We build equipment for town and refinery fire brigades, who want to fight fires where crews cannot stand. We need a radio-controlled, tracked firefighting water cannon robot with cameras, fed through hoses by the fire engine.

1. We expect to sell 60 a year. Factory cost should stay under 40,000 dollars each, tooling included.
2. It must deliver 40 L/s with 10 bar at its inlets, as anything from a straight jet to a fog of at least 100 degrees.
3. The jet must aim from 5 degrees below level to 60 above, and 75 degrees to either side at every elevation. Its recoil must never overturn the robot.
4. Two 65 mm hose lines with KY65 claw couplings feed it at up to 12 bar. The cannon must bolt to a DN80 PN16 flange (eight bolts on a 160 mm circle), like our spares.
5. It must drive at 1 m/s or more over broken ground and clear a 100 mm stone. On the level it must drag both lines, charged, 30 m each. Without hoses it must climb and hold a 25 degree slope.
6. Mass is at most 500 kg. It must pass a 1.0 m gap with the cannon pointing ahead. At any aim it may be 1.8 m long, couplings included, and 1.5 m high.
7. The operator needs daylight and thermal pictures, all round and from 75 degrees down to 75 up, and gas readings from where the robot stands.
8. One charge must last two hours of mixed work. Our chargers are 48 V.
9. Protection is IP65. It works in spray, soot and radiant heat, and must be able to cool itself with the cannon shut.
10. A stop button or a loss of supply must halt every drive, hold the robot where it stands and shut the cannon's water. Without power, the crew must still be able to aim, and to open and shut the water, by hand.
11. Crews must be able to change a track with hand tools.

## Design

**A jet that can throw its own carrier**

I start with recoil, because it decides the most. Forty litres a second leaving at 38 m/s push back with 40 × 38 = 1,520 N. I reckon with 1.6 kN for stability and load the structure with 1.7 kN. A level jet lies 896 mm above the floor, so aimed sideways it tips the robot with 1,600 × 0.896 = 1,434 N m.

With aluminium wheels the pieces would add up to about 434 kg. The tread's outer edge stands 377 mm from the centreline, so they would hold 434 × 9.81 × 0.377 = 1,605 N m. That is a margin of only 1.1. At 5 degrees below level the recoil's lever grows to 0.94 m, and a margin of 1.2 asks for 1,600 × 0.94 × 1.2 / (9.81 × 0.377) = 488 kg. So wheels, rollers and idlers, their caps and the frames' bars and spacers are steel. They bring the robot to about 488 kg, still to be weighed, and it holds 1,805 N m.

With the jet straight ahead, the lever about the rear wheels is 0.96 m. The centre of mass must then lie 1,600 × 0.96 × 1.2 / (488 × 9.81) = 0.385 m ahead of them. By the pieces' places it lies about 0.40 m ahead, helped by the heavy idlers, which weighing must confirm.

Two charged lines weigh about 228 kg. At a friction of 0.6 they drag with 1.34 kN at 445 mm, another 600 N m.

Ballast for a margin of 1.2 against both would take the robot to (1,434 + 600) × 1.2 / (9.81 × 0.377) = 660 kg, past the limit. A wider stance would need 1.02 m across the treads, too wide for the gap. So I throttle the water. A bought pressure-reducing valve in the main pipe never passes more than 1.0 MPa. The controller lowers that according to aim, slope and hose drag. With slack hoses full pressure comes from 5 degrees below level up. With both lines dragging, a level jet gets (1,805 / 1.2 − 600) / 1,434 = 0.63 MPa, and full pressure comes from 32 degrees up: 1,600 × (0.896 × cos 32 − 0.377 × sin 32) + 600 = 1,496 N m. From 27 degrees the margin would be only 1.13. If the weighed mass falls short of 488 kg, these settings must come down.

**Keeping the recoil close to the axes**

A cannon usually elevates about a horizontal swivel. With my swivel's length, that would carry the jet 174 mm beside the slew axis: 1,700 × 0.174 = 296 N m, unless more elbows bring it back. I lean the second swivel 60 degrees from upright and bend the barrel 40 degrees. Half a roll then takes the jet from 10 degrees down to 70 up. The jet's line crosses the second axis, so recoil does not turn it.

About the slew axis the lever would still be 174 × sin 60 × sin 40 = 97 mm, or 165 N m. Passing the second axis 56 mm beside the first cuts it to 61 mm, or 104 N m. The seal adds about 10. A 14 N m gearmotor on a 36:1 worm gives 14 × 36 × 0.32 = 161 N m, and I rate it at 140. Both axes use the same motor, worm and wheel, which saves cost and stock. The worms lock themselves, and a knob on each worm's end turns it without power.

Water lifts the body off its base with 1.0 MPa on a 70 mm seal, 3.85 kN. An aluminium collar and the larger swivel bearing hold it. The body's two swivels and two worm boxes lie on skew axes, so no pattern would draw. At 60 a year a die is out of reach, so I cast the body in A356 sand packages with printed cores. The barrel needs one core.

The 88.9 × 3 mm stainless pipe carries the flow at 7.4 m/s, and the cannon's 58 mm bore at 15 m/s. The jet itself takes ½ × 1,000 × 38² = 0.72 MPa, which leaves 0.28 MPa for losses. A sleeve slides 25 mm past a fixed baffle to change fog into a straight jet. The cooling spray branches off ahead of the main valve, so it works with the cannon shut.

**Pulling hoses over rubble**

The hoses ask 1.34 kN, and the slope asks 488 × 9.81 × sin 25 = 2.02 kN. Each side has a 2 kW motor: 6.4 N m × 25 × 0.94 = 150 N m. Ten sprocket teeth at 60 mm pitch make a radius of 95.5 mm, so the pair pull 3.1 kN at 1.2 m/s. Skid turns use the 300 N m peak, which is also the reducer's rating, so there is no reserve there; its maker must confirm the rating for repeated turns. At that peak the sprocket loads its shaft with 3.1 kN, 49 mm beyond the outer 6208 bearing. The 40 mm shaft sees 24 MPa in bending and as much in torsion, and the bearing 6.3 kN, against a dynamic rating of roughly 30 kN.

Rigid wheels would rock the cameras over every stone, so four twin wheels a side hang on sprung arms. The springs give 59 N/mm. The inner ones are pressed 9 mm (530 N) and the end ones 23 mm (1,350 N), because those also hold the belt out.

A sprung idler looks natural, but in reverse it lies in the tight run and would need more than 2 × 1,570 N to stay put. I fix it with an M12 screw and lock nut. Backed off 30 mm, it frees 44 mm of belt, and 39 lift the horns over its rim. The frames are 6 mm S355 and the arms 15 mm, all laser-cut. Wheels are turned from steel bar, for its weight.

**A hull that opens downward**

Pipework, cannon and camera stand on the hull's lid. Reaching a 45 kg battery from above would mean stripping them all. Battery and electronics therefore sit on two 15 mm aluminium trays that close the floor and are let down. The rear tray is also the drivers' heat sink. The hull is welded S235, 6 mm at the sides and 4 mm in the belly, because mild steel from a laser and a brake costs little and needs no tooling. Gaskets squeezed onto steel stops seal the lid and trays. Most cables leave the lid through glands. The cannon's cable plugs into a sealed socket there and keeps its slack in a drum under the body.

The cameras ride on one tilt shaft above a slotted pedestal, which lets air reach the gas detector. A slip ring makes pan endless. Pan gets 1.6 × 78/20 = 6.2 N m before gear losses, and I rate it at 5.5. Tilt gets 0.42 × 50 × 0.4 = 8.4 N m at a standstill and is rated at 6, against at most 0.65 kg × 9.81 × 0.108 m = 0.69 N m from the spot lamp.

Assembly runs from the painted hull to running gear, drives and tracks, then trays, lid and pipework. Rear body, cannon, camera and guards follow. The red shell goes on after them and comes off alone.

**Checked against the request**

Cost: not costed; it must be priced, tooling included, before release. Laser-cut sheet, bought reducers, shared cannon drives and printed cores serve it.

Flow: to be tested from 5 degrees below level up, or from 32 above with hoses dragging, since 0.28 MPa must cover every loss. Flaps, valve, bends and nozzle must first be summed against it. Missed below 32 degrees while dragging: a level jet then gets 0.63 MPa. Will the buyer take 40 × √0.63 = 32 L/s there? Fog is drawn for 120 degrees, to be tested.

Aim: met, 10 down to 70 up, 86 right and 90 left. Near the ends of slew the cameras must be level or looking down. Overturning: to be tested, since it depends on sensors and control. First the sums must take in the springs' heel and a 12 bar feed, whose recoil may pass 1.6 kN.

Hoses and flange: met, with two KY65 couplings and eight holes on a 160 mm circle. The inlet fittings are rated at 16 bar. The welded pipework is to be proved at 1.5 × 12 = 18 bar, as 15 would be too little for a 12 bar feed.

Speed: met, 1.2 m/s. Stone: met, 118 mm under the drain plugs. To sink the 18 mm to spare, the eight springs need about 8 × 59 × 18 = 8.5 kN on top of the robot's 4.8. Only a hard landing can press them fully; the hull then sinks 44 mm and leaves 74, which belongs in the test on broken ground. Hose pull and slope: met on drive, 3.1 kN, and brakes, 2 × 12 × 25 / 0.0955 = 6.3 kN; grip and broken ground are to be tested.

Mass: not shown. The 488 kg estimate leaves 12 kg for cables, paint and grease, which must be summed, and the robot weighed. Width: met, 881 mm over the guard screws. Length and height: met, about 1.58 m and 1.29 m at the worst aims.

Pictures: met in travel, endless pan and 90 degrees each way, except near the ends of slew, where the cameras may not look up. The aims asked for stay clear of those ends: they turn the cannon's body at most 75 + 48 = 123 degrees right and 75 − 20 = 55 left, and the bar starts at 128 and 64. What the raised cannon hides ahead must still be drawn. Gas readings: met by the fitted detector.

Two hours: to be tested. The 2.9 kWh battery allows a mean of 1.4 kW; at 4.4 kW it lasts 39 minutes. Dragging the lines at 1 m/s takes 1.34 kW alone, so the buyer must say for how long. Chargers: met at 48 V, up to the socket's 25 A. IP65 and heat: to be tested.

Stop and supply loss: met by spring brakes, self-locking worms and a valve that shuts in 3 s without current. Hand working: met for the water, at 0.45 MPa with the hoses drawn slack. No controller watches the slope then. Should the hoses stay taut and the jet point 10 degrees down, where its lever is 0.97 m, 0.6 MPa would leave a margin of 1,805 / (0.6 × 1,600 × 0.97 + 600) = 1.18. The override's stop at 0.45 MPa leaves 1.39. On a side slope it falls, so the steepest allowed must be worked out and marked by the knob. Hand aiming: to be tested with the water off, missed with it on. Each knob also drags its dead gearmotor round, and against the jet it may ask another (0.45 × 104 + 10) / (36 × 0.32) = 4.9 N m. That is 150 N at the knob's rim, too much for a gloved hand: a crank must be added. Track change: to be tested, as only 5 mm of belt are to spare; the belt's length tolerance must be known first.

The pan motor's lead leaves the pedestal through a nylon bush, as the bare edge of a vent slot would chafe it. Every sheet piece has its edges broken before it is welded or painted, or it would cut hands.

Hard stops: missed. Slew and elevation have none, so a fault could turn the jet on the crew. The slew's stop must find room in the cable drum, where the cable's loop rolls, and bear the drive's 165 N m together with the recoil's 104. The elevation's must clear the nozzle's lead through half a roll. Both have still to be worked out; the model below doesn't have them, and that holds up its release.

design.py (build123d, millimetres) builds the pieces and their assembly, and ends with product, the parts list, where each made piece names the folder of its shop programs. Its other words: bodies: what moves as one, the first standing still; joins: how the copies of a body hold; joints: a tree, each at 0 in the pose drawn; stops: copies that meet at the end of a range; loops: pins that close a linkage; couples: gears, screws, belts and cables; springs: their two ends; cables: drawn only; order: each copy with the way it comes from, and how far; show: about six seconds of the product at work; yearly: how many are made in a year; spec: the ratings, loads, sizes and flows of such a product; drives: what moves each axis; tools: tool points with their payload. Part 1 of 6:

FILE: design.py
"""Tracked firefighting and reconnaissance robot. It faces -y; its left is +x."""

from collections import defaultdict
from contextlib import contextmanager
from math import acos, asin, atan2, cos, degrees, dist, hypot, pi, radians, sin, sqrt, tan

from build123d import *


COARSE = {3: 0.5, 4: 0.7, 5: 0.8, 6: 1, 8: 1.25, 10: 1.5, 12: 1.75, 16: 2, 20: 1.5}  # pitches; M20 is the glands' fine thread
CLEAR = {3: 3.4, 4: 4.5, 5: 5.5, 6: 6.6, 8: 9, 10: 11, 12: 13.5, 16: 17.5}  # clearance holes
SEAM = 0.3  # root gap of a welded sheet corner
LEAD_IN = 30  # the slope of a bore's mouth, degrees
NIP, SHAFT_NIP, SMALL_NIP = 0.01, 0.005, 0.003  # on the radius, where a bearing's ring is pressed: into an N7 seat, onto a k5 shaft, onto one under 10 mm
SIDES = (-1, 1)  # right, left
X, Y, Z = Vector(1, 0, 0), Vector(0, 1, 0), Vector(0, 0, 1)
ABOVE = (Align.CENTER, Align.CENTER, Align.MIN)
BELOW = (Align.CENTER, Align.CENTER, Align.MAX)

BEARINGS = {"3201": (12, 32, 15.9, 58), "3203": (17, 40, 17.5, 96), "7001": (12, 28, 8, 22), "7203": (17, 40, 12, 65), "608": (8, 22, 7, 12), "6004": (20, 42, 12, 69),
            "6006": (30, 55, 13, 120), "6208": (40, 80, 18, 370), "61814": (70, 90, 10, 140), "61914": (70, 100, 16, 350)}  # bore, outside, width, grams
CIRCLIPS = {12: (11.5, 1.8, 1), 17: (16.2, 2.3, 1), 20: (19, 2.6, 1.2), 70: (67, 6.6, 2.5)}  # shaft: groove, width, thickness

# Hull
HULL_X, HULL_TOP, FLOOR_Z = 215, 378, 140
FRONT_Y, REAR_Y = -620, 590
SIDE_T, BELLY_T, RIM_T, LID_T = 6, 4, 10, 4
GASKET_T, GASKET_GAP, GASKET_STOP, GASKET_HOLE = 3, 2, 16, 15.5  # closed-cell foam, squeezed by a third down to the steel rings that it holds round each screw
WASHER_T = 1.5  # of the bonded seals
INSIDE_X = HULL_X - SIDE_T
NOSE, CHIN = (-634, 332), (-570, 175)
HULL_LINE = [(FRONT_Y, HULL_TOP), NOSE, CHIN, (-470, FLOOR_Z), (520, FLOOR_Z), (REAR_Y, 195), (REAR_Y, HULL_TOP)]  # (y, z)
RIM_Z = HULL_TOP - LID_T - GASKET_GAP - RIM_T
RIM_WIDE, LID_SCREW_X = 32, 193
MONITOR_FEET, CAMERA_FEET, PIPE_FOOT_Y = (-385, -195), (50, 200), 366
LID_SCREWS = [(s * LID_SCREW_X, y) for s in SIDES for y in (-570, *MONITOR_FEET, -70, *CAMERA_FEET, PIPE_FOOT_Y, 545)] + [(-65, -598), (65, -598), (0, 570)]
GLANDS = {"lamps": (0, -520), "video": (-100, 125), "camera": (100, 125), "mast": (-110, 280), "panel": (110, 280), "valve": (-120, -110), "water": (140, -90)}
MONITOR_SOCKET, GLAND_HOLE = (-114, -285), 20.4
SHELL_EARS, BODY_EARS = [(-543, 410), (-160, 456)], [(20, 392), (361, 426), (527, 392)]  # (y, z): a straight driver passes the track to each
EYE_X, EYE_UP = 160, 34  # towing eyes, above the chin
REAR_EYE = (166, 225)  # x, z: two more in the upright tail wall, so that a winch pulls along their shanks: 3.4 kN drag the braked robot, and one bears only 3.3, so a long bridle takes both
# The front pair takes a bridle, 22 degrees off the shanks. No eye is for lifting: a fork goes under the trays, or slings under the tracks
EYE_PAD = (2 * (INSIDE_X - EYE_X), 44, 15)  # leads each eye's pull into the hull's side
SONAR_X, SONAR_DOWN = (-105, 105), 22
BREATHER_X, BREATHER_Z = 55, 340  # under the tail's overhang: a quench of 40 K a minute draws 10 L/min through the pair, with 2 kPa
DRAIN_THREAD, DRAIN_IN = (12, 1.5), 7  # in each tray, so far before the rear edge of its opening
TRAYS = {"Battery": (-466, -100, 3), "Electronics": (-98, 430, 4)}  # they close the floor from below, and are let down for service: front, rear, screws a side
TRAY_X, TRAY_T, TRAY_LAP = 208, 15, 30
TRAY_TOP = FLOOR_Z - GASKET_GAP
SOCKETS_AT, ISOLATOR_Z = {"Charging socket": (-16, 292), "Release socket": (16, 322)}, 240  # in the tail: x, z

# Running gear: places are (y, z); each side is symmetric about its own middle plane
TRACK_X, TRACK_WIDE, BELT_T, LUG_HIGH, HORN_HIGH, TRACK_LINKS = 320, 150, 14, 12, 22, 48
WHEEL_D, ROLLER_D, IDLER_D, SPROCKET_D = 130, 86, 160, 177
WHEEL_Z = LUG_HIGH + BELT_T + WHEEL_D / 2
WHEELS_Y = (-407, -182, 113, 365)
ARM = (117, -65)  # pivot to axle
PIVOTS = [(y - ARM[0], WHEEL_Z - ARM[1]) for y in WHEELS_Y]
ROLLERS_AT = [(-160, 367), (98, 367), PIVOTS[0]]  # the ramp roller shares the first arm's pivot
IDLER_AT, SPROCKET_AT, SPROCKET_TEETH = (-566, 287), (510, 265), 10
WHEEL_IN, WHEEL_WIDE, CAP_Z, RIM_HIGH = 33, 35, 29, 4  # inner face from the middle plane; width; cap's seat; bright rim
WHEEL_KINDS = {"wheel": ("3203", 68, 27, 5), "roller": ("3201", 54, 21, 4)}  # bearing, cap diameter, screw radius, screw
TYRE_T = {WHEEL_D: 7, ROLLER_D: 5}
FRAME_GAP, FRAME_T, FRAME_TOP, FRAME_LOW, FRAME_ENDS, NOSE_Y = 40, 6, 338, 165, (-541, 395), -606
ROLLER_EAR = (53, 17)  # a frame plate's ear for an upper roller: height of its corner, and radius; the track's horns pass over it
FRAME_WINDOWS, FRAME_WINDOW = [(y, 240) for y in (-232, -152, 44, 132, 322)], (60, 90, 15)
BAR_ENDS, BAR_Z, BAR_HIGH = (-432, 395), 314, 20
BOLT_Z, PIN_D, AXLE_THREAD = BAR_Z + BAR_HIGH / 2, 19.9, (16, 1.5)  # an arm's bush closes to 19.95 as it is pressed in, and runs on PIN_D
BAR_BOLTS = [(y, BOLT_Z) for y in (-351, -60, 200)]  # through to the hull
BAR_SCREWS = [(y, BOLT_Z) for y in (-384, -279, 20, 380)]
SPACER_LONG = TRACK_X - FRAME_GAP / 2 - FRAME_T - HULL_X
ARM_T, ARM_SWING, ARM_DROOP, SPRING_AT, SPRING_LUG = 15, 20, (10, 4, 4, 10), (113, -31), 22  # the end arms droop furthest, to take up what the other frees of the belt
TAIL_LONG, TAIL_WIDE, TAIL_ANGLES = 65, 20, (70, 145, 145, 145)  # an arm's tail ends its droop on a frame pin
SERVICE_R, SERVICE_D = 52, 10  # a rod through these holes holds an end arm at ride height while the track is off
SPRING_D, SPRING_WIRE, SPRING_COILS = 38, 7, 14  # 59 N/mm
SPRING_GRADE = "oil-tempered chrome-silicon wire, EN 10270-2 FDSiCr, 1740 MPa"  # shot-peened and preset
SPRING_FREE, END_SPRING_FREE = 182, 196  # 530 N at rest; the end ones give 1350 N, and hold the belt out as well
SHOE_D, SHOE_EARS, SHOE_SLOT, SHOE_SEAT, SHOE_TOP = 30, 12, 16, 16, 36  # a spring's lower seat, which pivots on the arm: heights from its pin
SHOE_PIN, SHOE_STEM, STEM_DEEP, DOWEL_NIP = (10, 30), (8, 100), 17, 0.03  # dowels: diameter and length; the stem keeps the shoe aimed at the guide
BUFFER_D, BUFFER_HIGH, GUIDE_D, GUIDE_BORE, GUIDE_FLANGE = 20, 15, 23, (18, 75), 2  # the bore leaves the stem room while the buffer is squeezed
SHOE_Z = PIVOTS[0][1] + SPRING_AT[1]
SPRING_FITTED = BAR_Z - SHOE_Z - SHOE_SEAT
GUIDE_LONG = round(BAR_Z - PIVOTS[0][1] - SPRING_AT[0] * sin(radians(ARM_SWING)) - SPRING_AT[1] * cos(radians(ARM_SWING)) - SHOE_TOP - BUFFER_HIGH - GUIDE_FLANGE - 0.4)
CARRIER, TONGUE, CARRIER_PLAY, CARRIER_WINDOW = (-18, 70, -22, 22), (36, 30), 0.3, (19, 50, -9, 9)  # the idler's slider, from its axle; its tongues run in slots of the frame plates
TAKE_UP, LET_BACK = 8, 30  # the idler's travel: forward it takes up 12 mm of belt; back it frees 44, and 39 lift the horns over its rim
BLOCK_Y, BLOCK, BLOCK_WEB, TIE_UP = -451, (20, 86), 12, 33  # the block that the tension screw bears on, and its screws above and below the idler's axle
TENSION_D, TENSION_HEX, TENSION_ENDS = 12, (18, 10), (-20, 60)  # the screw: thread, hexagon, and its ends from the face that bears
SPANNER_WINDOW = [(-468, 265, 4), (-444, 265, 4), (-433, 274, 4), (-433, 309, 4), (-468, 309, 4)]  # at hexagon and lock nut
GUARD_X, GUARD_T, GUARD_RIM_T, GUARD_DEEP, GUARD_CREASE, GUARD_LOW = 437, 4, 1.5, 16, 228, 152
GUARD_TOP = [(-588, GUARD_CREASE), (-622, 328, 55), (-205, 356, 12), (-170, 288, 34), (-105, 288, 34), (-66, 359, 12), (62, 356, 12), (96, 288, 34), (158, 288, 34), (197, 355, 12), (540, 304, 40), (572, GUARD_CREASE)]
GUARD_SCREWS = [(-428, 264), (228, 264)]
FRAME_TIES = [(-380, 284), (-279, 294)] + [(IDLER_AT[0], IDLER_AT[1] + s * TIE_UP) for s in SIDES]  # pins screwed to both plates; the last two close the frame's nose
BLOCK_SCREWS = [(BLOCK_Y, IDLER_AT[1] + s * TIE_UP) for s in SIDES]
GUARD_PROPS, PROP_LONG = [(-299, 185), (270, 185)], 62  # with a buffer each, they back the guard's lower edge

# Track drives
CARTRIDGE_PILOT, CARTRIDGE_BOLTS, CARTRIDGE_LONG = 90, 112, 77
REDUCER_HALF, REDUCER_WIDE, MOTOR_IN, MOTOR_START, MOTOR_SIDE, MOTOR_LONG, REDUCTION = 64, 114, 64, 82, 110, 190, 25
SPROCKET_T, HUB_ENDS, HUB_BORE, HUB_BOLTS = 20, (80, 145), 40, 84  # along the shaft, from the hull's outside
SHAFT_BEARINGS, REDUCER_PILOT = (-1.5, 47), -3  # the inner bearing floats, 1.5 clear of the pilot, so the hull plate's thickness can't pinch the pair
BORE_CLIP = (83.5, 2.65, 2.5)  # it locates the outer bearing against the cartridge's shoulder: groove, its width, thickness
CARTRIDGE_R, CARTRIDGE_FLANGE, CARTRIDGE_GROOVE = 69, 12, (63, 66, 1.6)  # the groove squeezes a 2 mm O-ring by 20%, outside the bolts

# Electrics
BATTERY, BATTERY_SCREWS, BATTERY_FOOT = (344, 250, 200), (300, 272), 5
BATTERY_Y = sum(TRAYS["Battery"][:2]) / 2
UNITS = {  # size; screw pitch along y; places on the tray
    "Track driver": ((84, 150, 48), 162, [(-46, 290), (46, 290)]),
    "Converter": ((74, 110, 36), 122, [(140, 110)]),
    "Radio": ((70, 90, 28), 102, [(-140, 120)]),
    "Contactor": ((56, 56, 62), 68, [(-120, -10)]),
    "Fuse holder": ((32, 70, 34), 82, [(-50, -5)]),
    "Branch fuses": ((44, 50, 34), 62, [(125, -12)]),
    "Inclinometer": ((40, 46, 22), 58, [(35, -20)]),
}
BOARD, BOARD_AT, BOARD_LIFT = (200, 120, 1.6), (0, 110), 20  # varnished, and 14 above the belly's inside
BOARD_HOLES = [(x, s * 41) for x in (-95, -10, 95) for s in SIDES]
TERMINALS = {  # the board's keyed headers, pitch 5.08: middle along the front (-1) or rear (1) edge, and poles
    "coil": (-84, -1, 2), "sensors": (-64, -1, 4), "lamps": (-44, -1, 2), "valve": (-28, -1, 2), "water": (-5, -1, 5), "monitor motors": (31, -1, 6), "monitor signals": (72, -1, 5),
    "radio": (-82, 1, 4), "attitude": (-57, 1, 4), "beacon": (-37, 1, 2), "drivers": (-17, 1, 4), "stop": (5, 1, 3), "camera": (30, 1, 5), "gas": (57, 1, 4), "supply": (82, 1, 4),
}

# Shell and rear body: corners are (x, y, z) of the left half, on the sheet's inner face
SKIN, SKIN_BEND = 1.5, 2
DECK_Z, REAR_DECK_Z = 592.5, 550.5
FACE_Y, BROW_Z, DECK_FRONT, WING_X = FRONT_Y + SKIN, 454, -420, 308.5
LAMP_X, LAMP_Z, LAMP_D, POD_R, POD_LONG = 145.5, 467, 112, 71, 138
HOOD_RISE = (DECK_Z - BROW_Z) / (DECK_FRONT - FACE_Y)
WING_NOSE_Y, WING_NOSE_X, WING_CORNER_Y, WING_LOW = -602, 247, -542, 436
DECK_CORNER, WING_PEAK, WING_REAR, WELL_CORNER = (223, DECK_FRONT, DECK_Z), (WING_X, -323, DECK_Z), (WING_X, 55, DECK_Z), (222, 45, DECK_Z)
WING_TIP, WING_TIP_HIGH, WELL_FRONT = (WING_X, 293, 557), 29, (110, -150, DECK_Z)
BODY_START, SKIRT_Z, WING_SCREW, LUG_T = -113, 440, (208, 529), 6
FLARE, TAIL_TOP, TAIL, TAIL_LOW = (WING_X - LUG_T - 0.8 * SKIN, 400, REAR_DECK_Z), (HULL_X, 620, REAR_DECK_Z), (HULL_X, 677, 498), (HULL_X, REAR_Y + 0.5, HULL_TOP)
FLANK_KNEE = (HULL_X, FLARE[1], SKIRT_Z)
DECK_SCREWS = [(s * 149, -403) for s in SIDES]
MONITOR_Y, CAMERA_Y, MONITOR_CABLE = -269, 115, (-118, -285)
SPRAY_AT, SPRAY_TOP = (-140, 6), 800
ANTENNA_AT, ANTENNA_HIGH, BEACON_AT = (-212, 438), 590, (-25, 330)
PANEL_X = {"Stop button": 32, "Key switch": -32}  # on the tail's upper slope

# Water way
PIPE_D, PIPE_T, PIPE_Z, ELBOW_R, PIPE_END = 88.9, 3, 445, 114.3, 400
INLET_X, INLET_END, PIPE_FOOT_T = 125, 584, 5
WATER_VALVE_D, WATER_VALVE_LONG, PILOT_OUT = 124, 130, 105
OVERRIDE_X, BONNET_TOP, OVERRIDE_Z = 80, 535, 556  # the override's spindle rises through the grey deck, and its knob stays below the red one
DRAIN_PORT, DRAIN_FALL, DRAIN_TUBE, DRAIN_NOTCH = (26, 56), 5, (8, 6, 130), (12, 18)  # from the valve's outlet and from its middle; degrees; the tube, and its notch in the shell
PIPE_START = MONITOR_Y + ELBOW_R + WATER_VALVE_LONG
OVERRIDE_AT, DRAIN_Y = (OVERRIDE_X, PIPE_START - WATER_VALVE_LONG / 2), MONITOR_Y + ELBOW_R + DRAIN_PORT[0]
STAND_T, STAND_X, STAND_ENDS, WEB_T, WEB_LOW = 6, 165, (DECK_FRONT + 5, WELL_FRONT[1] - 10), 3, 500
FLANGE_D, FLANGE_BOLTS, FLANGE_T, WATERWAY = 200, 160, 12, 58  # DN80 PN16

# Monitor. Its second swivel leans 60 degrees and the barrel bends 40: the jet swings on a cone from -10 to +70 degrees
KNEE_Z, CRANK, LEAN, BARREL_BEND = 809, 56, 60, 40  # crank: the second swivel passes so far beside the first
SLEW, ROLL, NOZZLE_CLOCK = -44, 112, 207
SWIVELS = {"slew": (151, 82, 224), "elevation": (136, 70, 14)}  # mouth from the knee; worm from the mouth; the worm's side, degrees
BODY_D, COLLAR_D, COLLAR_LONG, COLLAR_FLOOR, SPIGOT_D = 122, 142, 32, 7, 70
WORM_MODULE, WHEEL_TEETH, WORM_D, WHEEL_FACE = 2.5, 36, 33, 18
WHEEL_KEY = 25  # its length
SLEW_ENDS = (-134, 90)  # of the body. The jet stands up to 48 degrees left of it as the barrel rolls; further right, the nozzle would enter the sunshades' sweep
WORM_AT = (WORM_MODULE * WHEEL_TEETH + WORM_D) / 2
WHEEL_TIP, WHEEL_BACKLASH, WHEEL_HUB, FLANK_UPRIGHT = 48.3, 0.2, (79, 14), 3.5  # one flank runs square to the split so far, where it would be undercut
WORM_BOX, MOTOR_PAD, MOTOR_SCREWS, GEARMOTOR_LONG, KNOB_AT = 53, 58, 44, 112, 100
BARREL_ROOT, BARREL_TIP, BARREL_KNEE, NOZZLE_AT = 108, 77, 16, 116
SPIGOT_FLANGE, BARREL_SCREWS, BARREL_SEAT, THREAD_ENDS = (8, 22), 45, (68, 7.5), (5, 24)
DRUM_D, DRUM_Z, DRUM_HOLE, DRUM_LUGS, NECK_D = 172, (632, 694), 72, (9, 12), 88
NECK_GROOVE = (637, 641, 2)  # takes the drum's rib: from, to, depth
NOZZLE_THREAD, NOZZLE_LONG, SLIDE_D, SLEEVE_START, STROKE = (72, 2), 245, 88, 140, 25
NOZZLE_WEB, NOZZLE_MOUTH, NOZZLE_TEETH, NOZZLE_RIBS = (140, 162), 220, 36, 12
NOZZLE_STEP, NOZZLE_WAIST, NOZZLE_SEAM, GASKET_SEAT = 60, 94, 100, 26  # the body narrows ahead of its inlet, and has a seam round its waist
PORT_R, PORT_WIDE, PORT_ARC, SLIDE_GROOVE = 21.5, 21, 46, (205, 208.4)  # three curved ports in the web; the sleeve's O-ring
BOX = (42, 94, 33, 46, 138)  # the actuator's box: from and to across the nozzle, half width, from and to along it
ROD_X, LUG_Z, BOX_INSIDE, ACTUATOR_SCREWS = 68, 154, 22, 21
PLUG_LONG = 54
GASKET_SQUEEZED = (2.5, 0.5)  # the nozzle's gasket: thickness, and how much it is squeezed

# Pedestal
PEDESTAL_Z, PEDESTAL_T, PEDESTAL_FLOOR = 748, 2, 4
PEDESTAL_TOP, PEDESTAL_LOW = (104, 18, 212), (114, 13, 256)  # inside: half width, front, rear
SLOT_HIGH, SLOT_PITCH, SLOT_LOW = 11, 27, 572
LEAD_WAY = (130, 72)  # the pan motor's lead leaves here, above the side's slots: y, and height up the sheet

# Camera: heights are above the pedestal
FOOT_D, FOOT_T, CAMERA_BOLTS, BASE_D, BASE_TOP = 194, 12, 86, 152, 85
HEAD_D, HEAD_TOP, HEAD_BOSS, HEAD_SCREWS = 162, 96, 37, 72.5
PAN_NECK, PAN_LAND, NECK_FILLET = 30, 35, 1  # the 21 kg head bends the neck with 11 MPa for each g, 25 in the fillet: it yields at 18 g
BOSS_R, BOSS_FLAT, BOSS_SCREWS = 34.5, 30, 31  # the bearings' boss; its flats make room for the pan motor and the home sensor
COLUMN_D, COLUMN_T, COLUMN_Z, COLUMN_TOP, TILT_Z = 130, 5, (107, 358), 377, 230
PAN_TEETH, PAN_GEAR_Z = (78, 20), 20  # module 1
PAN_MOTOR_AT, PAN_LEAD = sum(PAN_TEETH) / 2, (50, 22)  # the pan motor's gland in the base: height, angle
PAN_HOME, TILT_HOME, HOME_GAP = (34.5, 180), 16.5, 0.6  # where the home sensors stand from their axes, and from what they see
TILT_TEETH, TILT_WORM_D, TILT_MOTOR_Z, TILT_WORM_SEAT = 50, 14, 269, 29  # module 1; the worm's bearings from the mesh
TILT_WORM_AT = (TILT_TEETH + TILT_WORM_D) / 2
HOUSING_X, HOUSING_D, HOUSING_T, HOUSING_ENDS = 142, 114, 4, (-140, 92)  # along the line of sight, from the tilt axis
CAP_THREAD, COLUMN_THREAD, THREAD_SPAN = (108, 1.5), (122, 1.5), (3.5, 14)  # before each thread, a smooth mouth takes the cap's O-ring
CAP_SCREWS, CAP_SCREW_Z, CAP_GROOVE = (30, 150, 270), -3.5, (-10.4, -7.7)  # a front cap slides in, and three screws hold it upright
CUP_D, CUP_DEEP, CUP_SCREWS, CUP_GROOVE = 56, 66, 36.5, (27, 30, 1.6)  # shuts the slip ring in; its groove squeezes a 2 mm O-ring by 20%
WINDOW_SEAT, WINDOW_GASKET = 3, (1.5, 0.3)  # the pane's back above the cap's shoulder; its gasket, and how much that is squeezed
BEZEL_D, BEZEL_SCREWS, WINDOW_D, WIPER_AT = 120, 51, 64, 42
SHADE_R, SHADE_T, SHADE_WRAP, SHADE_TOP, SHADE_EDGE, SHADE_SCREWS = 68, 1.2, 132, (-140, 150), (-165, 98), (-110, -20)
SPOT_DOWN, SPOT_D, SPOT_ENDS = 101, 66, (1, 73)


# ---------------------------------------------------------------- features


def frame(origin, z, x=None):
    """A place at origin whose z points along z."""
    return Plane(origin=origin, z_dir=z, x_dir=x).location


def polar(r, angle):
    return r * cos(radians(angle)), r * sin(radians(angle))


def ring_of(r, count, start=0, z=0):
    return [Pos(*polar(r, start + 360 * k / count), z) for k in range(count)]


def radial(r, z, angles):
    """Places on a round face, looking outward."""
    return [frame((*polar(r, a), z), (*polar(1, a), 0), Z) for a in angles]


def outline(*corners):
    """A face through corners (x, y), or (x, y, radius) for a rounded one."""
    points, edges, ends = [Vector(*c[:2]) for c in corners], [], []
    for k, corner in enumerate(corners):
        here = points[k]
        if len(corner) < 3:
            ends.append((here, here))
            continue
        back, on = (points[k - 1] - here).normalized(), (points[(k + 1) % len(points)] - here).normalized()
        half = acos(back.dot(on)) / 2
        ends.append((here + back * corner[2] / tan(half), here + on * corner[2] / tan(half)))
        edges.append(Edge.make_three_point_arc(ends[-1][0], here + (back + on).normalized() * corner[2] * (1 / sin(half) - 1), ends[-1][1]))
    edges += [Edge.make_line(a[1], b[0]) for a, b in zip(ends, ends[1:] + ends[:1]) if (a[1] - b[0]).length > 1e-6]
    face = Face(Wire(edges))
    return face if face.normal_at().Z > 0 else -face


def section(*corners):
    """Half the section of a round piece, to revolve about z: corners (r, z), or (r, z, chamfer)."""
    points = []
    for k, (r, z, *edge) in enumerate(corners):
        here = Vector(r, 0, z)
        beside = [Vector(c[0], 0, c[1]) for c in (corners[k - 1], corners[(k + 1) % len(corners)])]
        points += [here + (b - here).normalized() * edge[0] for b in beside] if edge else [here]
    return Face(Wire.make_polygon(points))


def sleeve(outer, bore, start, end, edge=0.5):
    """The section of a plain ring or tube, by its diameters."""
    inside = [(bore / 2, end, edge), (bore / 2, start, edge)] if bore else [(0, end), (0, start)]
    return section((outer / 2, start, edge), (outer / 2, end, edge), *inside)


def drilled_hole(d, depth, point=False):
    """Down from each current location; point: it ends in the drill's cone."""
    add(Solid.revolve(section((0, 0), (d / 2, 0), (d / 2, -depth), (0, -depth - point * 0.3 * d)), 360, Axis.Z), mode=Mode.SUBTRACT)


def tapped_hole(size, depth):
    """A blind thread, its core drilled three pitches deeper."""
    core, floor = (size - COARSE[size]) / 2, -depth - 3 * COARSE[size]
    add(Solid.revolve(section((0, 0), (size / 2, 0), (size / 2, -depth), (core, -depth), (core, floor), (0, floor - 0.6 * core)), 360, Axis.Z), mode=Mode.SUBTRACT)


def lead_in(d, long):
    """Cones the mouth of a bore, down from each current location."""
    add(Solid.revolve(section((0, 0), (d / 2 + long * tan(radians(LEAD_IN)), 0), (d / 2, -long), (0, -long)), 360, Axis.Z), mode=Mode.SUBTRACT)


def block(x0, x1, y0, y1, z0, z1, r=0, mode=Mode.ADD):
    """A box between its faces, its upright edges rounded by r."""
    corners = [(x, y, r) if r else (x, y) for x, y in ((x0, y0), (x1, y0), (x1, y1), (x0, y1))]
    add(Solid.extrude(outline(*corners), (0, 0, z1 - z0)).moved(Pos(0, 0, z0)), mode=mode)


def folded(facets, t, r):
    """Sheet metal. Each facet is a list of corners, anticlockwise as seen from the side that the thickness lies on.
    A facet is bent from the first earlier one that shares an edge with it; other shared edges are seams."""
    facets = [[Vector(c) for c in facet] for facet in facets]
    faces = [Face(Wire.make_polygon(facet)) for facet in facets]
    normals = [sum((a.cross(b) for a, b in zip(f, f[1:] + f[:1])), Vector()).normalized() for f in facets]
    bends, solids = [], []
    for j, facet in enumerate(facets):
        shared = [(i, a, b) for i in range(j) for a, b in zip(facets[i], facets[i][1:] + facets[i][:1]) if a in facet and b in facet]
        for n, (i, a, b) in enumerate(shared):
            along, angle = (b - a).normalized(), normals[i].get_angle(normals[j])
            inward = normals[i].cross(along), along.cross(normals[j])
            convex = inward[1].dot(normals[i]) < 0
            back = SEAM if n else (r if convex else r + t) * tan(radians(angle) / 2)
            for k, way in zip((i, j), inward):
                p, q = a - along * 3 * t, b + along * 3 * t
                faces[k] = faces[k].cut(Face(Wire.make_polygon([p - way, q - way, q + way * back, p + way * back]))).faces().sort_by(SortBy.AREA)[-1]
            if not n:
                bends.append((i, j, (a, b), along, inward, back, angle, convex))
    corners = [end for bend in bends for end in bend[2]]
    for i, j, (a, b), along, inward, back, angle, convex in bends:
        relief = [t * (corners.count(end) > 1) for end in (a, b)]  # where two bends meet
        spans = [[(Vector(v) - a).dot(along) for v in faces[k].vertices() if abs((Vector(v) - a).dot(way) - back) < 1e-4] for k, way in zip((i, j), inward)]
        p, q = (a + inward[0] * back + along * s for s in (max(map(min, spans)) + relief[0], min(map(max, spans)) - relief[1]))
        centre = p - normals[i] * r if convex else p + normals[i] * (r + t)
        solids.append(Solid.revolve(Face(Wire.make_polygon([p, q, q + normals[i] * t, p + normals[i] * t])), angle, Axis(centre, along if convex else -along)))
    solids += [Solid.extrude(face, normal * t) for face, normal in zip(faces, normals)]
    return solids[0].fuse(*solids[1:], tol=1e-4)


def bent_section(points, t):
    """The section of a bent strip along points (x, y) or (x, y, radius of this side); the thickness lies to the left."""
    path = [Vector(*p[:2]) for p in points]
    left = [Z.cross((b - a).normalized()) for a, b in zip(path, path[1:])]
    far = [tuple(path[0] + left[0] * t)[:2]]
    for p, point, a, b in zip(path[1:], points[1:], left, left[1:]):
        far.append((*tuple(p + (a + b) * t / (1 + a.dot(b)))[:2], point[2] - t if a.cross(b).Z > 0 else point[2] + t))
    return outline(*points, tuple(path[-1] + left[-1] * t)[:2], *far[::-1])


def mirrored(facet):
    return [(-x, y, z) for x, y, z in facet[::-1]]


def gear_outline(module, teeth, backlash):
    """Involute teeth of 20 degrees, the first one centred on +x."""
    pitch = module * teeth / 2
    base, root, tip = pitch * cos(radians(20)), pitch - 1.25 * module, pitch + module
    involute = lambda r: tan(acos(base / r)) - acos(base / r) if r > base else 0
    half = lambda r: degrees((pi * module / 2 - backlash) / (2 * pitch) + involute(pitch) - involute(r))
    radii, edges = (max(root, base), (max(root, base) + tip) / 2, tip), []
    for k in range(teeth):
        a, step = 360 * k / teeth, 360 / teeth
        for way in SIDES:
            edges.append(Edge.make_three_point_arc(*(polar(r, a + way * half(r)) for r in radii)))
            if base > root:
                edges.append(Edge.make_line(polar(root, a + way * half(base)), polar(base, a + way * half(base))))
        edges.append(Edge.make_three_point_arc(polar(tip, a - half(tip)), polar(tip, a), polar(tip, a + half(tip))))
        edges.append(Edge.make_three_point_arc(polar(root, a + half(root)), polar(root, a + step / 2), polar(root, a + step - half(root))))
    face = Face(Wire.combine(edges)[0])
    return face if face.normal_at().Z > 0 else -face


def helical_teeth(module, teeth, backlash, worm_d, width):
    """A worm wheel's right-handed teeth, centred on z = 0."""
    twist = degrees(width * module / worm_d / (module * teeth / 2))
    start = gear_outline(module, teeth, backlash).moved(Pos(0, 0, -width / 2) * Rot(0, 0, -twist / 2))
    return Solid.extrude_linear_with_rotation(start, (0, 0, -width / 2), (0, 0, width), twist)


def worm_groove(module, d, turns):
    """Cuts a single right-handed start along z, centred on z = 0, where a gap faces +x."""
    lead, root, top = pi * module, d / 2 - 1.25 * module, d / 2 + 1.2 * module
    half = lambda r: lead / 4 + (r - d / 2) * tan(radians(20))
    gap = section((root, -half(root)), (top, -half(top)), (top, half(top)), (root, half(root)))
    turn = Solid.sweep(gap, Wire([Edge.make_helix(lead, lead, d / 2)]), is_frenet=True)
    for k in range(-turns, turns):
        add(turn.moved(Pos(0, 0, k * lead)), mode=Mode.SUBTRACT)


# ---------------------------------------------------------------- standard parts

HEADS = {  # size: head diameter, head height, key
    "ISO4762": {3: (5.5, 3, 2.5), 4: (7, 4, 3), 5: (8.5, 5, 4), 6: (10, 6, 5), 8: (13, 8, 6), 10: (16, 10, 8), 12: (18, 12, 10)},
    "ISO7380": {3: (5.7, 1.65, 2), 4: (7.6, 2.2, 2.5), 5: (9.5, 2.75, 3), 6: (10.5, 3.3, 4), 8: (14, 4.4, 5)},
    "ISO4017": {12: (18, 7.5, 0), 16: (24, 10, 0)},
    "ISO4026": {3: (3, 0, 1.5), 4: (4, 0, 2), 5: (5, 0, 2.5), 6: (6, 0, 3)},
}


def make_screw(standard, size, length):
    across, high, key = HEADS[standard][size]
    with BuildPart() as screw:
        revolve(section((0, 0), (size / 2, 0), (size / 2, -length, min(0.6, 0.12 * size)), (0, -length)), Axis.Z)
        if standard == "ISO4762":
            revolve(section((0, 0), (across / 2, 0), (across / 2, high, size / 10), (0, high)), Axis.Z)
        elif standard == "ISO7380":
            revolve(section((0, 0), (across / 2, 0), (across / 2, 0.15 * high), (0.42 * across, 0.6 * high), (0.27 * across, high), (0, high)), Axis.Z)
        elif standard == "ISO4017":
            with BuildSketch():
                RegularPolygon(across / 2, 6, major_radius=False)
            extrude(amount=high)
        if key:
            with BuildSketch(Plane.XY.offset(high)):
                RegularPolygon(key / 2, 6, major_radius=False)
            extrude(amount=-0.55 * (high or size), mode=Mode.SUBTRACT)
    return screw.part


def make_nut(size, across, high):
    with BuildPart() as nut:
        with BuildSketch():
            RegularPolygon(across / 2, 6, major_radius=False)
            Circle(size / 2, mode=Mode.SUBTRACT)
        extrude(amount=high)
    return nut.part


def make_cap_nut():
    with BuildPart() as nut:
        add(make_nut(8, 13, 6.4))
        with BuildSketch(Plane.XZ):
            add(outline((4, 6.4), (6.15, 6.4), (6.15, 16, 6), (0, 16), (0, 9.6), (4, 9.6)))
        revolve(axis=Axis.Z)
    return nut.part


def make_ring(outer, bore, high):
    """A washer, a spacer or a bearing's ring."""
    with BuildPart() as ring:
        revolve(section((bore / 2, 0), (outer / 2, 0), (outer / 2, high), (bore / 2, high)), Axis.Z)
    return ring.part


def make_bearing_ring(bore, outer, wide, inner, edge=0.3):
    split = bore + 0.32 * (outer - bore)
    with BuildPart() as ring:
        revolve(sleeve(split, bore, 0, wide, edge) if inner else sleeve(outer, split + 0.2, 0, wide, edge), Axis.Z)
    return ring.part


def make_circlip(groove, wide, thick):
    with BuildPart() as clip:
        with BuildSketch():
            with Locations((0, 0.2 * wide)):
                Circle(groove / 2 + 0.8 * wide)
            with Locations((0, -groove / 2)):
                Rectangle(4 * wide, 2.4 * wide)  # lugs
            Circle(groove / 2, mode=Mode.SUBTRACT)
            Rectangle(1.4 * wide, groove, align=(Align.CENTER, Align.MAX), mode=Mode.SUBTRACT)
        extrude(amount=thick)
    return clip.part


def make_bore_circlip(groove, wide, thick):
    with BuildPart() as clip:
        with BuildSketch():
            Circle(groove / 2)
            with Locations((0, -0.2 * wide)):
                Circle(groove / 2 - 0.8 * wide, mode=Mode.SUBTRACT)
            with Locations([(s * 1.6 * wide, 1.05 * wide - groove / 2) for s in SIDES]):
                Circle(0.65 * wide)  # lugs
            Rectangle(2.2 * wide, groove, align=(Align.CENTER, Align.MAX), mode=Mode.SUBTRACT)
        extrude(amount=thick)
    return clip.part


def make_o_ring(bore, cord):
    with BuildPart() as ring:
        Torus((bore + cord) / 2, cord / 2)
    return ring.part


def make_shaft_seal(shaft, outer, wide):
    r, R = shaft / 2, outer / 2
    with BuildPart() as seal:
        revolve(section((r, 0), (R, 0), (R, wide, 0.5), (R - 1.5, wide), (R - 1.5, 2), (r + 2.5, 2), (r + 2.5, wide - 1), (r, wide - 2), (r + 1, 2)), Axis.Z)
    return seal.part


def make_key(wide, high, length):
    """DIN 6885 A: it lies along x on z = 0."""
    with BuildPart() as key:
        with BuildSketch():
            SlotOverall(length, wide)
        extrude(amount=high)
    return key.part


def keyseat(r, middle, wide, deep, length):
    """Cuts a shaft's keyseat on its +x side."""
    add(Solid.extrude(outline(*[(x * length / 2, y * wide / 2, wide / 2) for x, y in ((-1, -1), (1, -1), (1, 1), (-1, 1))]), (0, 0, 2 * deep)).moved(frame((r - deep, 0, middle), X, Z)), mode=Mode.SUBTRACT)


def make_gland(size, long, across, high, bore):
    with BuildPart() as gland:
        with BuildSketch():
            RegularPolygon(across / 2, 6, major_radius=False)
        extrude(amount=0.2 * high)
        revolve(section((0, -long), (size / 2, -long), (size / 2, 0.35 * high), (across / 2, 0.35 * high), (across / 2, 0.75 * high), (across / 3, high), (0, high)), Axis.Z)
        Hole(bore / 2)
    return gland.part


# ---------------------------------------------------------------- hull


def on_hull(start, end, along, x):
    """A place on the outside of the belly's front, so far along from one corner toward the next."""
    a, b = Vector(x, *start), Vector(x, *end)
    run = (b - a).normalized()
    out = run.cross(X)
    return frame(a + run * along, out if out.Y < 0 else -out, X)


def under_tail(k, r, d, droop=0):
    """Where a pin of diameter d, r from an arm's pivot, meets its tail."""
    y, z = polar(r, TAIL_ANGLES[k] - droop - degrees(asin((TAIL_WIDE + d) / 2 / r)))
    return PIVOTS[k][0] + y, PIVOTS[k][1] + z


REBOUND_PINS = [under_tail(k, TAIL_LONG, PIN_D, droop) for k, droop in enumerate(ARM_DROOP)]
FRAME_BOLTS = BAR_BOLTS + REBOUND_PINS
FRONT_EYES = [on_hull(CHIN, NOSE, EYE_UP, s * EYE_X) for s in SIDES]
REAR_EYES = [frame((s * REAR_EYE[0], REAR_Y, REAR_EYE[1]), Y, X) for s in SIDES]
BREATHERS = [frame((s * BREATHER_X, REAR_Y, BREATHER_Z), Y, X) for s in SIDES]
NOSE_SCREW = on_hull(HULL_LINE[0], NOSE, SONAR_DOWN, 0)
SONARS = [on_hull(HULL_LINE[0], NOSE, SONAR_DOWN, x) for x in SONAR_X]
SOCKETS = {name: frame((x, REAR_Y, z), Y, X) for name, (x, z) in SOCKETS_AT.items()}
ISOLATOR = frame((0, REAR_Y, ISOLATOR_Z), Y, X)


def tray_screws(name):
    front, rear, count = TRAYS[name]
    rows = [front + TRAY_LAP / 2 + (rear - front - TRAY_LAP) * k / (count - 1) for k in range(count)]
    return [(s * (TRAY_X - TRAY_LAP / 2), y) for s in SIDES for y in rows] + [(0, rows[0]), (0, rows[-1])]


def tray_opening(name):
    return TRAY_X - TRAY_LAP, TRAYS[name][0] + TRAY_LAP, TRAYS[name][1] - TRAY_LAP


def tray_drain(name):
    return 0, tray_opening(name)[2] - DRAIN_IN


def make_hull_belly():
    with BuildPart() as belly:
        line = [HULL_LINE[0], *[(y, z, 2.5 * BELLY_T) for y, z in HULL_LINE[1:-1]], HULL_LINE[-1]]
        extrude(Plane.YZ * bent_section(line, BELLY_T), INSIDE_X, both=True)
        with Locations(FRONT_EYES + REAR_EYES):
            drilled_hole(CLEAR[12], BELLY_T)
        with Locations(SONARS):
            drilled_hole(12, BELLY_T)
        with Locations(NOSE_SCREW):
            drilled_hole(6, BELLY_T)
        with Locations(*SOCKETS.values(), *BREATHERS):
            drilled_hole(GLAND_HOLE, BELLY_T)
        with Locations(ISOLATOR):
            drilled_hole(22.3, BELLY_T)
        for name in TRAYS:
            x, front, rear = tray_opening(name)
            block(-x, x, front, rear, FLOOR_Z, FLOOR_Z + BELLY_T, 15, Mode.SUBTRACT)
            with Locations([(*at, FLOOR_Z + BELLY_T) for at in tray_screws(name)]):
                drilled_hole(CLEAR[8], BELLY_T)
    return belly.part


def make_hull_side():
    """Flat: x is the robot's y, y its z."""
    with BuildPart() as side:
        with BuildSketch():
            add(outline(HULL_LINE[0], *[(y, z, 2.5 * BELLY_T) for y, z in HULL_LINE[1:-1]], HULL_LINE[-1]))
            for y, z in SHELL_EARS + BODY_EARS:
                add(outline((y - 15, HULL_TOP - 5), (y + 15, HULL_TOP - 5), (y + 15, z + 10, 5), (y - 15, z + 10, 5)))
            with Locations(SHELL_EARS + BODY_EARS):
                Circle(3, mode=Mode.SUBTRACT)
            with Locations(FRAME_BOLTS):
                Circle(CLEAR[10] / 2, mode=Mode.SUBTRACT)
            with Locations(SPROCKET_AT):
                Circle(CARTRIDGE_PILOT / 2 + 0.25, mode=Mode.SUBTRACT)
                with PolarLocations(CARTRIDGE_BOLTS / 2, 6, 30):
                    Circle(CLEAR[10] / 2, mode=Mode.SUBTRACT)
        extrude(amount=SIDE_T)
    return side.part


def screwed_plate(size, thick, spots, hole, opening=None):
    """size and opening: half width, front, rear."""
    with BuildPart() as plate:
        block(-size[0], *size, 0, thick, 2)
        if opening:
            block(-opening[0], *opening, 0, thick, 15, Mode.SUBTRACT)
        with Locations(spots):
            Hole(hole / 2)
    return plate.part


LID, LID_OPENING = (INSIDE_X - 1, FRONT_Y + 6, REAR_Y - BELLY_T - 1), (INSIDE_X - RIM_WIDE, FRONT_Y + 6 + RIM_WIDE, REAR_Y - BELLY_T - RIM_WIDE)


def make_hull_rim():
    return screwed_plate((INSIDE_X, FRONT_Y + 2.5, REAR_Y - BELLY_T), RIM_T, LID_SCREWS, CLEAR[8], LID_OPENING)


def make_lid_gasket():
    return screwed_plate(LID, GASKET_T, LID_SCREWS, GASKET_HOLE, LID_OPENING)


def make_hull_lid():
    with BuildPart() as lid:
        add(screwed_plate(LID, LID_T, LID_SCREWS, CLEAR[8]))
        with Locations([*GLANDS.values(), MONITOR_SOCKET]):
            Hole(GLAND_HOLE / 2)
    return lid.part


def tray_gasket(name):
    return screwed_plate((TRAY_X, *TRAYS[name][:2]), GASKET_T, tray_screws(name), GASKET_HOLE, tray_opening(name))


def make_battery_gasket():
    return tray_gasket("Battery")


def make_electronics_gasket():
    return tray_gasket("Electronics")


def make_eye_pad():
    with BuildPart() as pad:
        Box(*EYE_PAD, align=BELOW)
        Hole(6)
    return pad.part


def make_towing_eye():
    with BuildPart() as eye:
        revolve(section((0, -20.5), (6, -20.5, 0.6), (6, 0), (15, 0), (15, 5), (9, 10), (0, 10)), Axis.Z)
        with Locations(frame((0, 0, 27.5), X)):
            Torus(21, 6)
    return eye.part


def make_obstacle_sensor():
    with BuildPart() as sensor:
        revolve(section((0, -24), (6, -24), (6, 0), (7.5, 0), (7.5, 1.5, 0.5), (4.5, 1.5), (4.5, 0.5), (0, 0.5)), Axis.Z)
    return sensor.part


def make_panel_socket():
    with BuildPart() as socket:
        revolve(section((0, -22), (10, -22), (10, 0), (16, 0), (16, 4), (14, 4), (14, 22, 2), (0, 22)), Axis.Z)
    return socket.part


def make_breather():
    with BuildPart() as vent:
        with BuildSketch():
            RegularPolygon(12, 6, major_radius=False)
        extrude(amount=5)
        revolve(section((6, -10), (10, -10), (10, 5), (9, 5), (9, 8), (12, 8), (12, 15, 2), (0, 15), (0, 4), (6, 4)), Axis.Z)
    return vent.part


def make_hull_drain():
    with BuildPart() as drain:
        with BuildSketch():
            RegularPolygon(8.5, 6, major_radius=False)
        extrude(amount=5)
        revolve(section((3.5, -12), (DRAIN_THREAD[0] / 2, -12, 0.6), (DRAIN_THREAD[0] / 2, 0), (3.5, 0)), Axis.Z)
    return drain.part


def make_isolator():
    """Its neck passes the tail's wall from inside; the key is taken out."""
    with BuildPart() as switch:
        block(-30, 30, -30, 30, -BELLY_T - 45, -BELLY_T, 8)
        revolve(section((0, -BELLY_T), (11, -BELLY_T), (11, 12), (9, 12), (9, 24, 1), (0, 24)), Axis.Z)
        with Locations((0, 0, 24)):
            drilled_hole(10, 16)
    return switch.part


# ---------------------------------------------------------------- running gear

BELT_WHEELS = [(SPROCKET_AT, SPROCKET_D / 2), (ROLLERS_AT[1], ROLLER_D / 2), (ROLLERS_AT[0], ROLLER_D / 2), (IDLER_AT, IDLER_D / 2), (ROLLERS_AT[2], ROLLER_D / 2),
               ((WHEELS_Y[0], WHEEL_Z), WHEEL_D / 2), ((WHEELS_Y[-1], WHEEL_Z), WHEEL_D / 2)]
BELT_RUNS = [degrees(atan2(b[1] - a[1], b[0] - a[0]) - acos((p - q) / dist(a, b))) for (a, p), (b, q) in zip(BELT_WHEELS, BELT_WHEELS[1:] + BELT_WHEELS[:1])]  # which way each straight run faces


def belt_line(out):
    """For each wheel: centre, radius, the angle where the belt arrives, its wrap, and the end of the run that follows."""
    spot = lambda k, angle: Vector(*BELT_WHEELS[k][0]) + Vector(*polar(BELT_WHEELS[k][1] + out, angle))
    return [(Vector(*at), r + out, BELT_RUNS[k - 1], (BELT_RUNS[k] - BELT_RUNS[k - 1]) % 360, spot((k + 1) % len(BELT_WHEELS), BELT_RUNS[k])) for k, (at, r) in enumerate(BELT_WHEELS)]


def belt_face(out):
    edges = []
    for centre, r, start, wrap, end in belt_line(out):
        arc = [centre + Vector(*polar(r, start + wrap * k / 2)) for k in range(3)]
        edges += [Edge.make_three_point_arc(*arc), Edge.make_line(arc[-1], end)]
    return Face(Wire(edges))

def belt_places(phase):
    """One place a pitch on the belt's cords, its z pointing outward and its y across the belt."""
    middle = belt_face(BELT_T / 2).outer_wire().length / TRACK_LINKS
    found, along = [], phase * middle
    for centre, r, start, wrap, end in belt_line(BELT_T / 2):
        leaves = centre + Vector(*polar(r, start + wrap))
        arc, run = radians(wrap) * r, (end - leaves).length
        while along < arc + run and len(found) < TRACK_LINKS:
            angle = start + degrees(min(along, arc) / r)
            found.append(frame(centre + Vector(*polar(r, angle)) + Vector(*polar(max(along - arc, 0), angle + 90)), polar(1, angle), polar(1, angle + 90)))
            along += middle
        along -= arc + run
    return found


def tapered_lug(foot, top, z0, z1):
    return Solid.make_loft([outline(*foot).outer_wire().moved(Pos(0, 0, z0)), outline(*top).outer_wire().moved(Pos(0, 0, z1))], ruled=True)


def make_track():
    edge, skin, crown = TRACK_WIDE / 2, BELT_T / 2, BELT_T / 2 + LUG_HIGH
    shoulders = [tapered_lug([(-24, s * (edge - 0.5)), (24, s * (edge - 0.5)), (20, s * 34), (0, s * 22), (-20, s * 34)], [(-14, s * (edge - 18)), (14, s * (edge - 18)), (10, s * 38), (0, s * 31), (-10, s * 38)], 0, crown) for s in SIDES]
    centre = tapered_lug([(-13, -22), (0, -36), (13, -22), (13, 22), (0, 36), (-13, 22)], [(-7, -18), (0, -27), (7, -18), (7, 18), (0, 27), (-7, 18)], 2, crown)
    horns = [tapered_lug([(-13, s * 21), (13, s * 21), (13, s * 31), (-13, s * 31)], [(-4, s * 23), (4, s * 23), (4, s * 29), (-4, s * 29)], 0, -skin - HORN_HIGH) for s in SIDES]
    with BuildPart() as track:
        extrude(belt_face(BELT_T), edge, both=True)
        rims = track.edges().group_by(Axis.Z)
        chamfer(rims[0] + rims[-1], 8)
        extrude(belt_face(0), edge, both=True, mode=Mode.SUBTRACT)
        with Locations(belt_places(0)):
            block(-16, 16, -13, 13, -2 * skin, 2 * skin, mode=Mode.SUBTRACT)  # the sprocket's teeth drive on the steel cores between these
            add(shoulders)
        with Locations(belt_places(0.5)):
            add([centre, *horns])
    return track.part


def wheel_hub(kind):
    """A wheel's bore, from the cap's seat to the bearing's shoulder."""
    bore, outer, wide, _ = BEARINGS[WHEEL_KINDS[kind][0]]
    return [(outer / 2 - NIP, CAP_Z, 0.5), (outer / 2 - NIP, CAP_Z - wide), (outer / 2 - 4, CAP_Z - wide)]


def cap_threads(kind):
    _, _, r, size = WHEEL_KINDS[kind]
    with Locations(ring_of(r, 4, 45, CAP_Z)):
        tapped_hole(size, 2 * size + 2)


def tyred_wheel(d, kind):
    rim, seat, hub = d / 2 - 1, d / 2 - TYRE_T[d], wheel_hub(kind)
    dish = max(rim - 13, WHEEL_KINDS[kind][1] / 2 + 1)
    with BuildPart() as wheel:
        revolve(section((seat, 0, 1), (seat, WHEEL_WIDE - RIM_HIGH), (rim, WHEEL_WIDE - RIM_HIGH), (rim, WHEEL_WIDE, 1), (dish + 7, WHEEL_WIDE), (dish, CAP_Z), *hub, (hub[-1][0], 6), (seat - 12, 6), (seat - 6, 0)), Axis.Z)
        cap_threads(kind)
    return wheel.part


def make_road_wheel():
    return tyred_wheel(WHEEL_D, "wheel")


def make_roller():
    return tyred_wheel(ROLLER_D, "roller")


def make_idler():
    rim, hub = IDLER_D / 2, wheel_hub("wheel")
    with BuildPart() as idler:
        revolve(section((rim, 0, 1), (rim, WHEEL_WIDE + 4, 1.5), (rim - 7, WHEEL_WIDE + 4), (rim - 11, WHEEL_WIDE), (38, CAP_Z), *hub, (hub[-1][0], 8), (rim - 18, 8), (rim - 10, 0)), Axis.Z)
        cap_threads("wheel")
    return idler.part


def make_wheel_tyre():
    return make_ring(WHEEL_D, WHEEL_D - 2 * TYRE_T[WHEEL_D], WHEEL_WIDE - RIM_HIGH)


def make_roller_tyre():
    return make_ring(ROLLER_D, ROLLER_D - 2 * TYRE_T[ROLLER_D], WHEEL_WIDE - RIM_HIGH)


CAP_HIGH = 8


def bearing_cap(kind):
    size, d, r, screw = WHEEL_KINDS[kind]
    room = BEARINGS[size][1] / 2 - 3
    with BuildPart() as cap:
        revolve(section((room, 0), (d / 2, 0, 0.5), (d / 2, CAP_HIGH, 1.5), (0, CAP_HIGH), (0, 5), (room, 5)), Axis.Z)
        with PolarLocations(r, 4, 45):
            Hole(CLEAR[screw] / 2)
    return cap.part


def make_wheel_cap():
    return bearing_cap("wheel")


def make_roller_cap():
    return bearing_cap("roller")


def axle_end(kind, way):
    """The bearing seat and circlip groove at one end of an axle, from its shoulder outward."""
    bore, _, wide, _ = BEARINGS[WHEEL_KINDS[kind][0]]
    face, groove, r = WHEEL_IN + CAP_Z, CIRCLIPS[bore][0] / 2, bore / 2 - 0.02  # the wheel slides off with its bearing
    corners = [(bore / 2 + 2, face - wide), (r, face - wide), (r, face), (groove, face), (groove, face + 1.1), (r, face + 1.1), (r, face + 3.5, 0.5), (0, face + 3.5)]
    return [(c[0], way * c[1], *c[2:]) for c in corners][::way]


def pressed_axle(grip):
    """Pressed 0.06 tight into a 22 H7 bore, up to its collar."""
    with BuildPart() as axle:
        revolve(section(*axle_end("wheel", -1), (10.5, -grip / 2 - 1), (11.03, -grip / 2), (11.03, grip / 2), (13, grip / 2), (13, grip / 2 + 4, 0.5), (10.5, grip / 2 + 4), *axle_end("wheel", 1)), Axis.Z)
    return axle.part


def make_wheel_axle():
    return pressed_axle(ARM_T)


def make_idler_axle():
    return pressed_axle(FRAME_GAP + 2 * FRAME_T)


def make_roller_axle():
    """A nut clamps each shoulder to its frame plate."""
    half, shank = FRAME_GAP / 2, AXLE_THREAD[0] / 2
    ends = [[(shank, c[1], 0.5) if c[0] == shank else c for c in axle_end("roller", s)] for s in SIDES]
    with BuildPart() as axle:
        revolve(section(*ends[0], (shank, -half), (PIN_D / 2, -half, 0.3), (PIN_D / 2, half, 0.3), (shank, half), *ends[1]), Axis.Z)
    return axle.part


def make_frame_pin():
    with BuildPart() as pin:
        revolve(sleeve(PIN_D, 10, -FRAME_GAP / 2, FRAME_GAP / 2), Axis.Z)  # tapped M10 right through
    return pin.part


def make_arm_bush():
    half = FRAME_GAP / 2 - 0.2
    with BuildPart() as bush:
        revolve(section((10, -half, 0.5), (12, -half, 0.5), (12, -ARM_T / 2 - 1), (12.53, -ARM_T / 2), (12.53, ARM_T / 2), (15.5, ARM_T / 2), (15.5, half, 0.5), (10, half, 0.5)), Axis.Z)
    return bush.part


def swing_arm(tail_angle):
    with BuildPart() as arm:
        with BuildSketch():
            for start, end, wide in (((0, 0), ARM, 44), (ARM, SPRING_AT, SPRING_LUG), ((0, 0), polar(TAIL_LONG, tail_angle), TAIL_WIDE)):  # body, lug and tail
                with Locations(Pos((Vector(*start) + Vector(*end)) / 2) * Rot(0, 0, degrees(atan2(end[1] - start[1], end[0] - start[0])))):
                    SlotCenterToCenter(dist(start, end), wide)
            for grown in (4, -4):  # rounds the inside corners
                offset(amount=grown)
            for at, d in (((0, 0), 25), (ARM, 22), (SPRING_AT, SHOE_PIN[0] + 2)):
                with Locations(at):
                    Circle(d / 2, mode=Mode.SUBTRACT)
        extrude(amount=ARM_T / 2, both=True)
    return arm.part


def make_front_arm():
    return swing_arm(TAIL_ANGLES[0])


def make_swing_arm():
    return swing_arm(TAIL_ANGLES[-1])


def make_shoe_bush():
    with BuildPart() as bush:
        revolve(sleeve(SHOE_PIN[0] + 2, SHOE_PIN[0] + 0.04, -ARM_T / 2, ARM_T / 2, 0.25), Axis.Z)
    return bush.part


def shoe_section():
    r, seat, barrel = SHOE_D / 2, SPRING_D / 2 - 1, SPRING_D / 2 - SPRING_WIRE - 1
    return section((0, -SHOE_EARS), (r, -SHOE_EARS, 2), (r, SHOE_EARS), (seat, SHOE_EARS, 1), (seat, SHOE_SEAT, 0.5), (barrel, SHOE_SEAT), (barrel, SHOE_TOP, 1), (0, SHOE_TOP))


def make_spring_shoe():
    """Its pin lies along x. It stays square to the coil, whatever the arm's angle."""
    with BuildPart() as shoe:
        revolve(shoe_section(), Axis.Z)
        block(-SHOE_SLOT / 2, SHOE_SLOT / 2, -SPRING_D, SPRING_D, -SHOE_EARS, SHOE_EARS, mode=Mode.SUBTRACT)
        with Locations(frame((SHOE_D / 2, 0, 0), X)):
            drilled_hole(SHOE_PIN[0] - DOWEL_NIP, SHOE_D)
        with Locations((0, 0, SHOE_TOP)):
            drilled_hole(SHOE_STEM[0] - DOWEL_NIP, STEM_DEEP + 1, point=True)
    return shoe.part


def make_dowel(d, long):
    with BuildPart() as dowel:
        revolve(sleeve(d, 0, 0, long, d / 10), Axis.Z)
    return dowel.part


def make_ring_buffer():
    with BuildPart() as buffer:
        revolve(sleeve(BUFFER_D, SHOE_STEM[0] - 0.1, 0, BUFFER_HIGH, 1), Axis.Z)
    return buffer.part


def make_arm_spring():
    return make_ring(SPRING_D, SPRING_D - 2 * SPRING_WIRE, SPRING_FITTED)


def make_end_spring():
    return make_arm_spring()


def make_buffer():
    with BuildPart() as buffer:
        revolve(section((0, -10), (3, -10, 0.5), (3, 0), (BUFFER_D / 2, 0), (BUFFER_D / 2, BUFFER_HIGH, 1), (0, BUFFER_HIGH)), Axis.Z)
    return buffer.part


def guide_section():
    return section((0, -GUIDE_LONG), (GUIDE_D / 2, -GUIDE_LONG, 0.5), (GUIDE_D / 2, 0, 0.5), (4, 0), (4, 3), (5, 3), (5, 16, 0.8), (0, 16))


def make_spring_guide():
    """Keeps the coil's upper half straight; the shoe's stem rises and leans in its bore."""
    with BuildPart() as guide:
        revolve(guide_section(), Axis.Z)
        with Locations(frame((12, 0, -8), X)):
            drilled_hole(5, 24)  # tommy bar
        with Locations(frame((0, 0, -GUIDE_LONG), -Z)):
            drilled_hole(*GUIDE_BORE, point=True)
    return guide.part
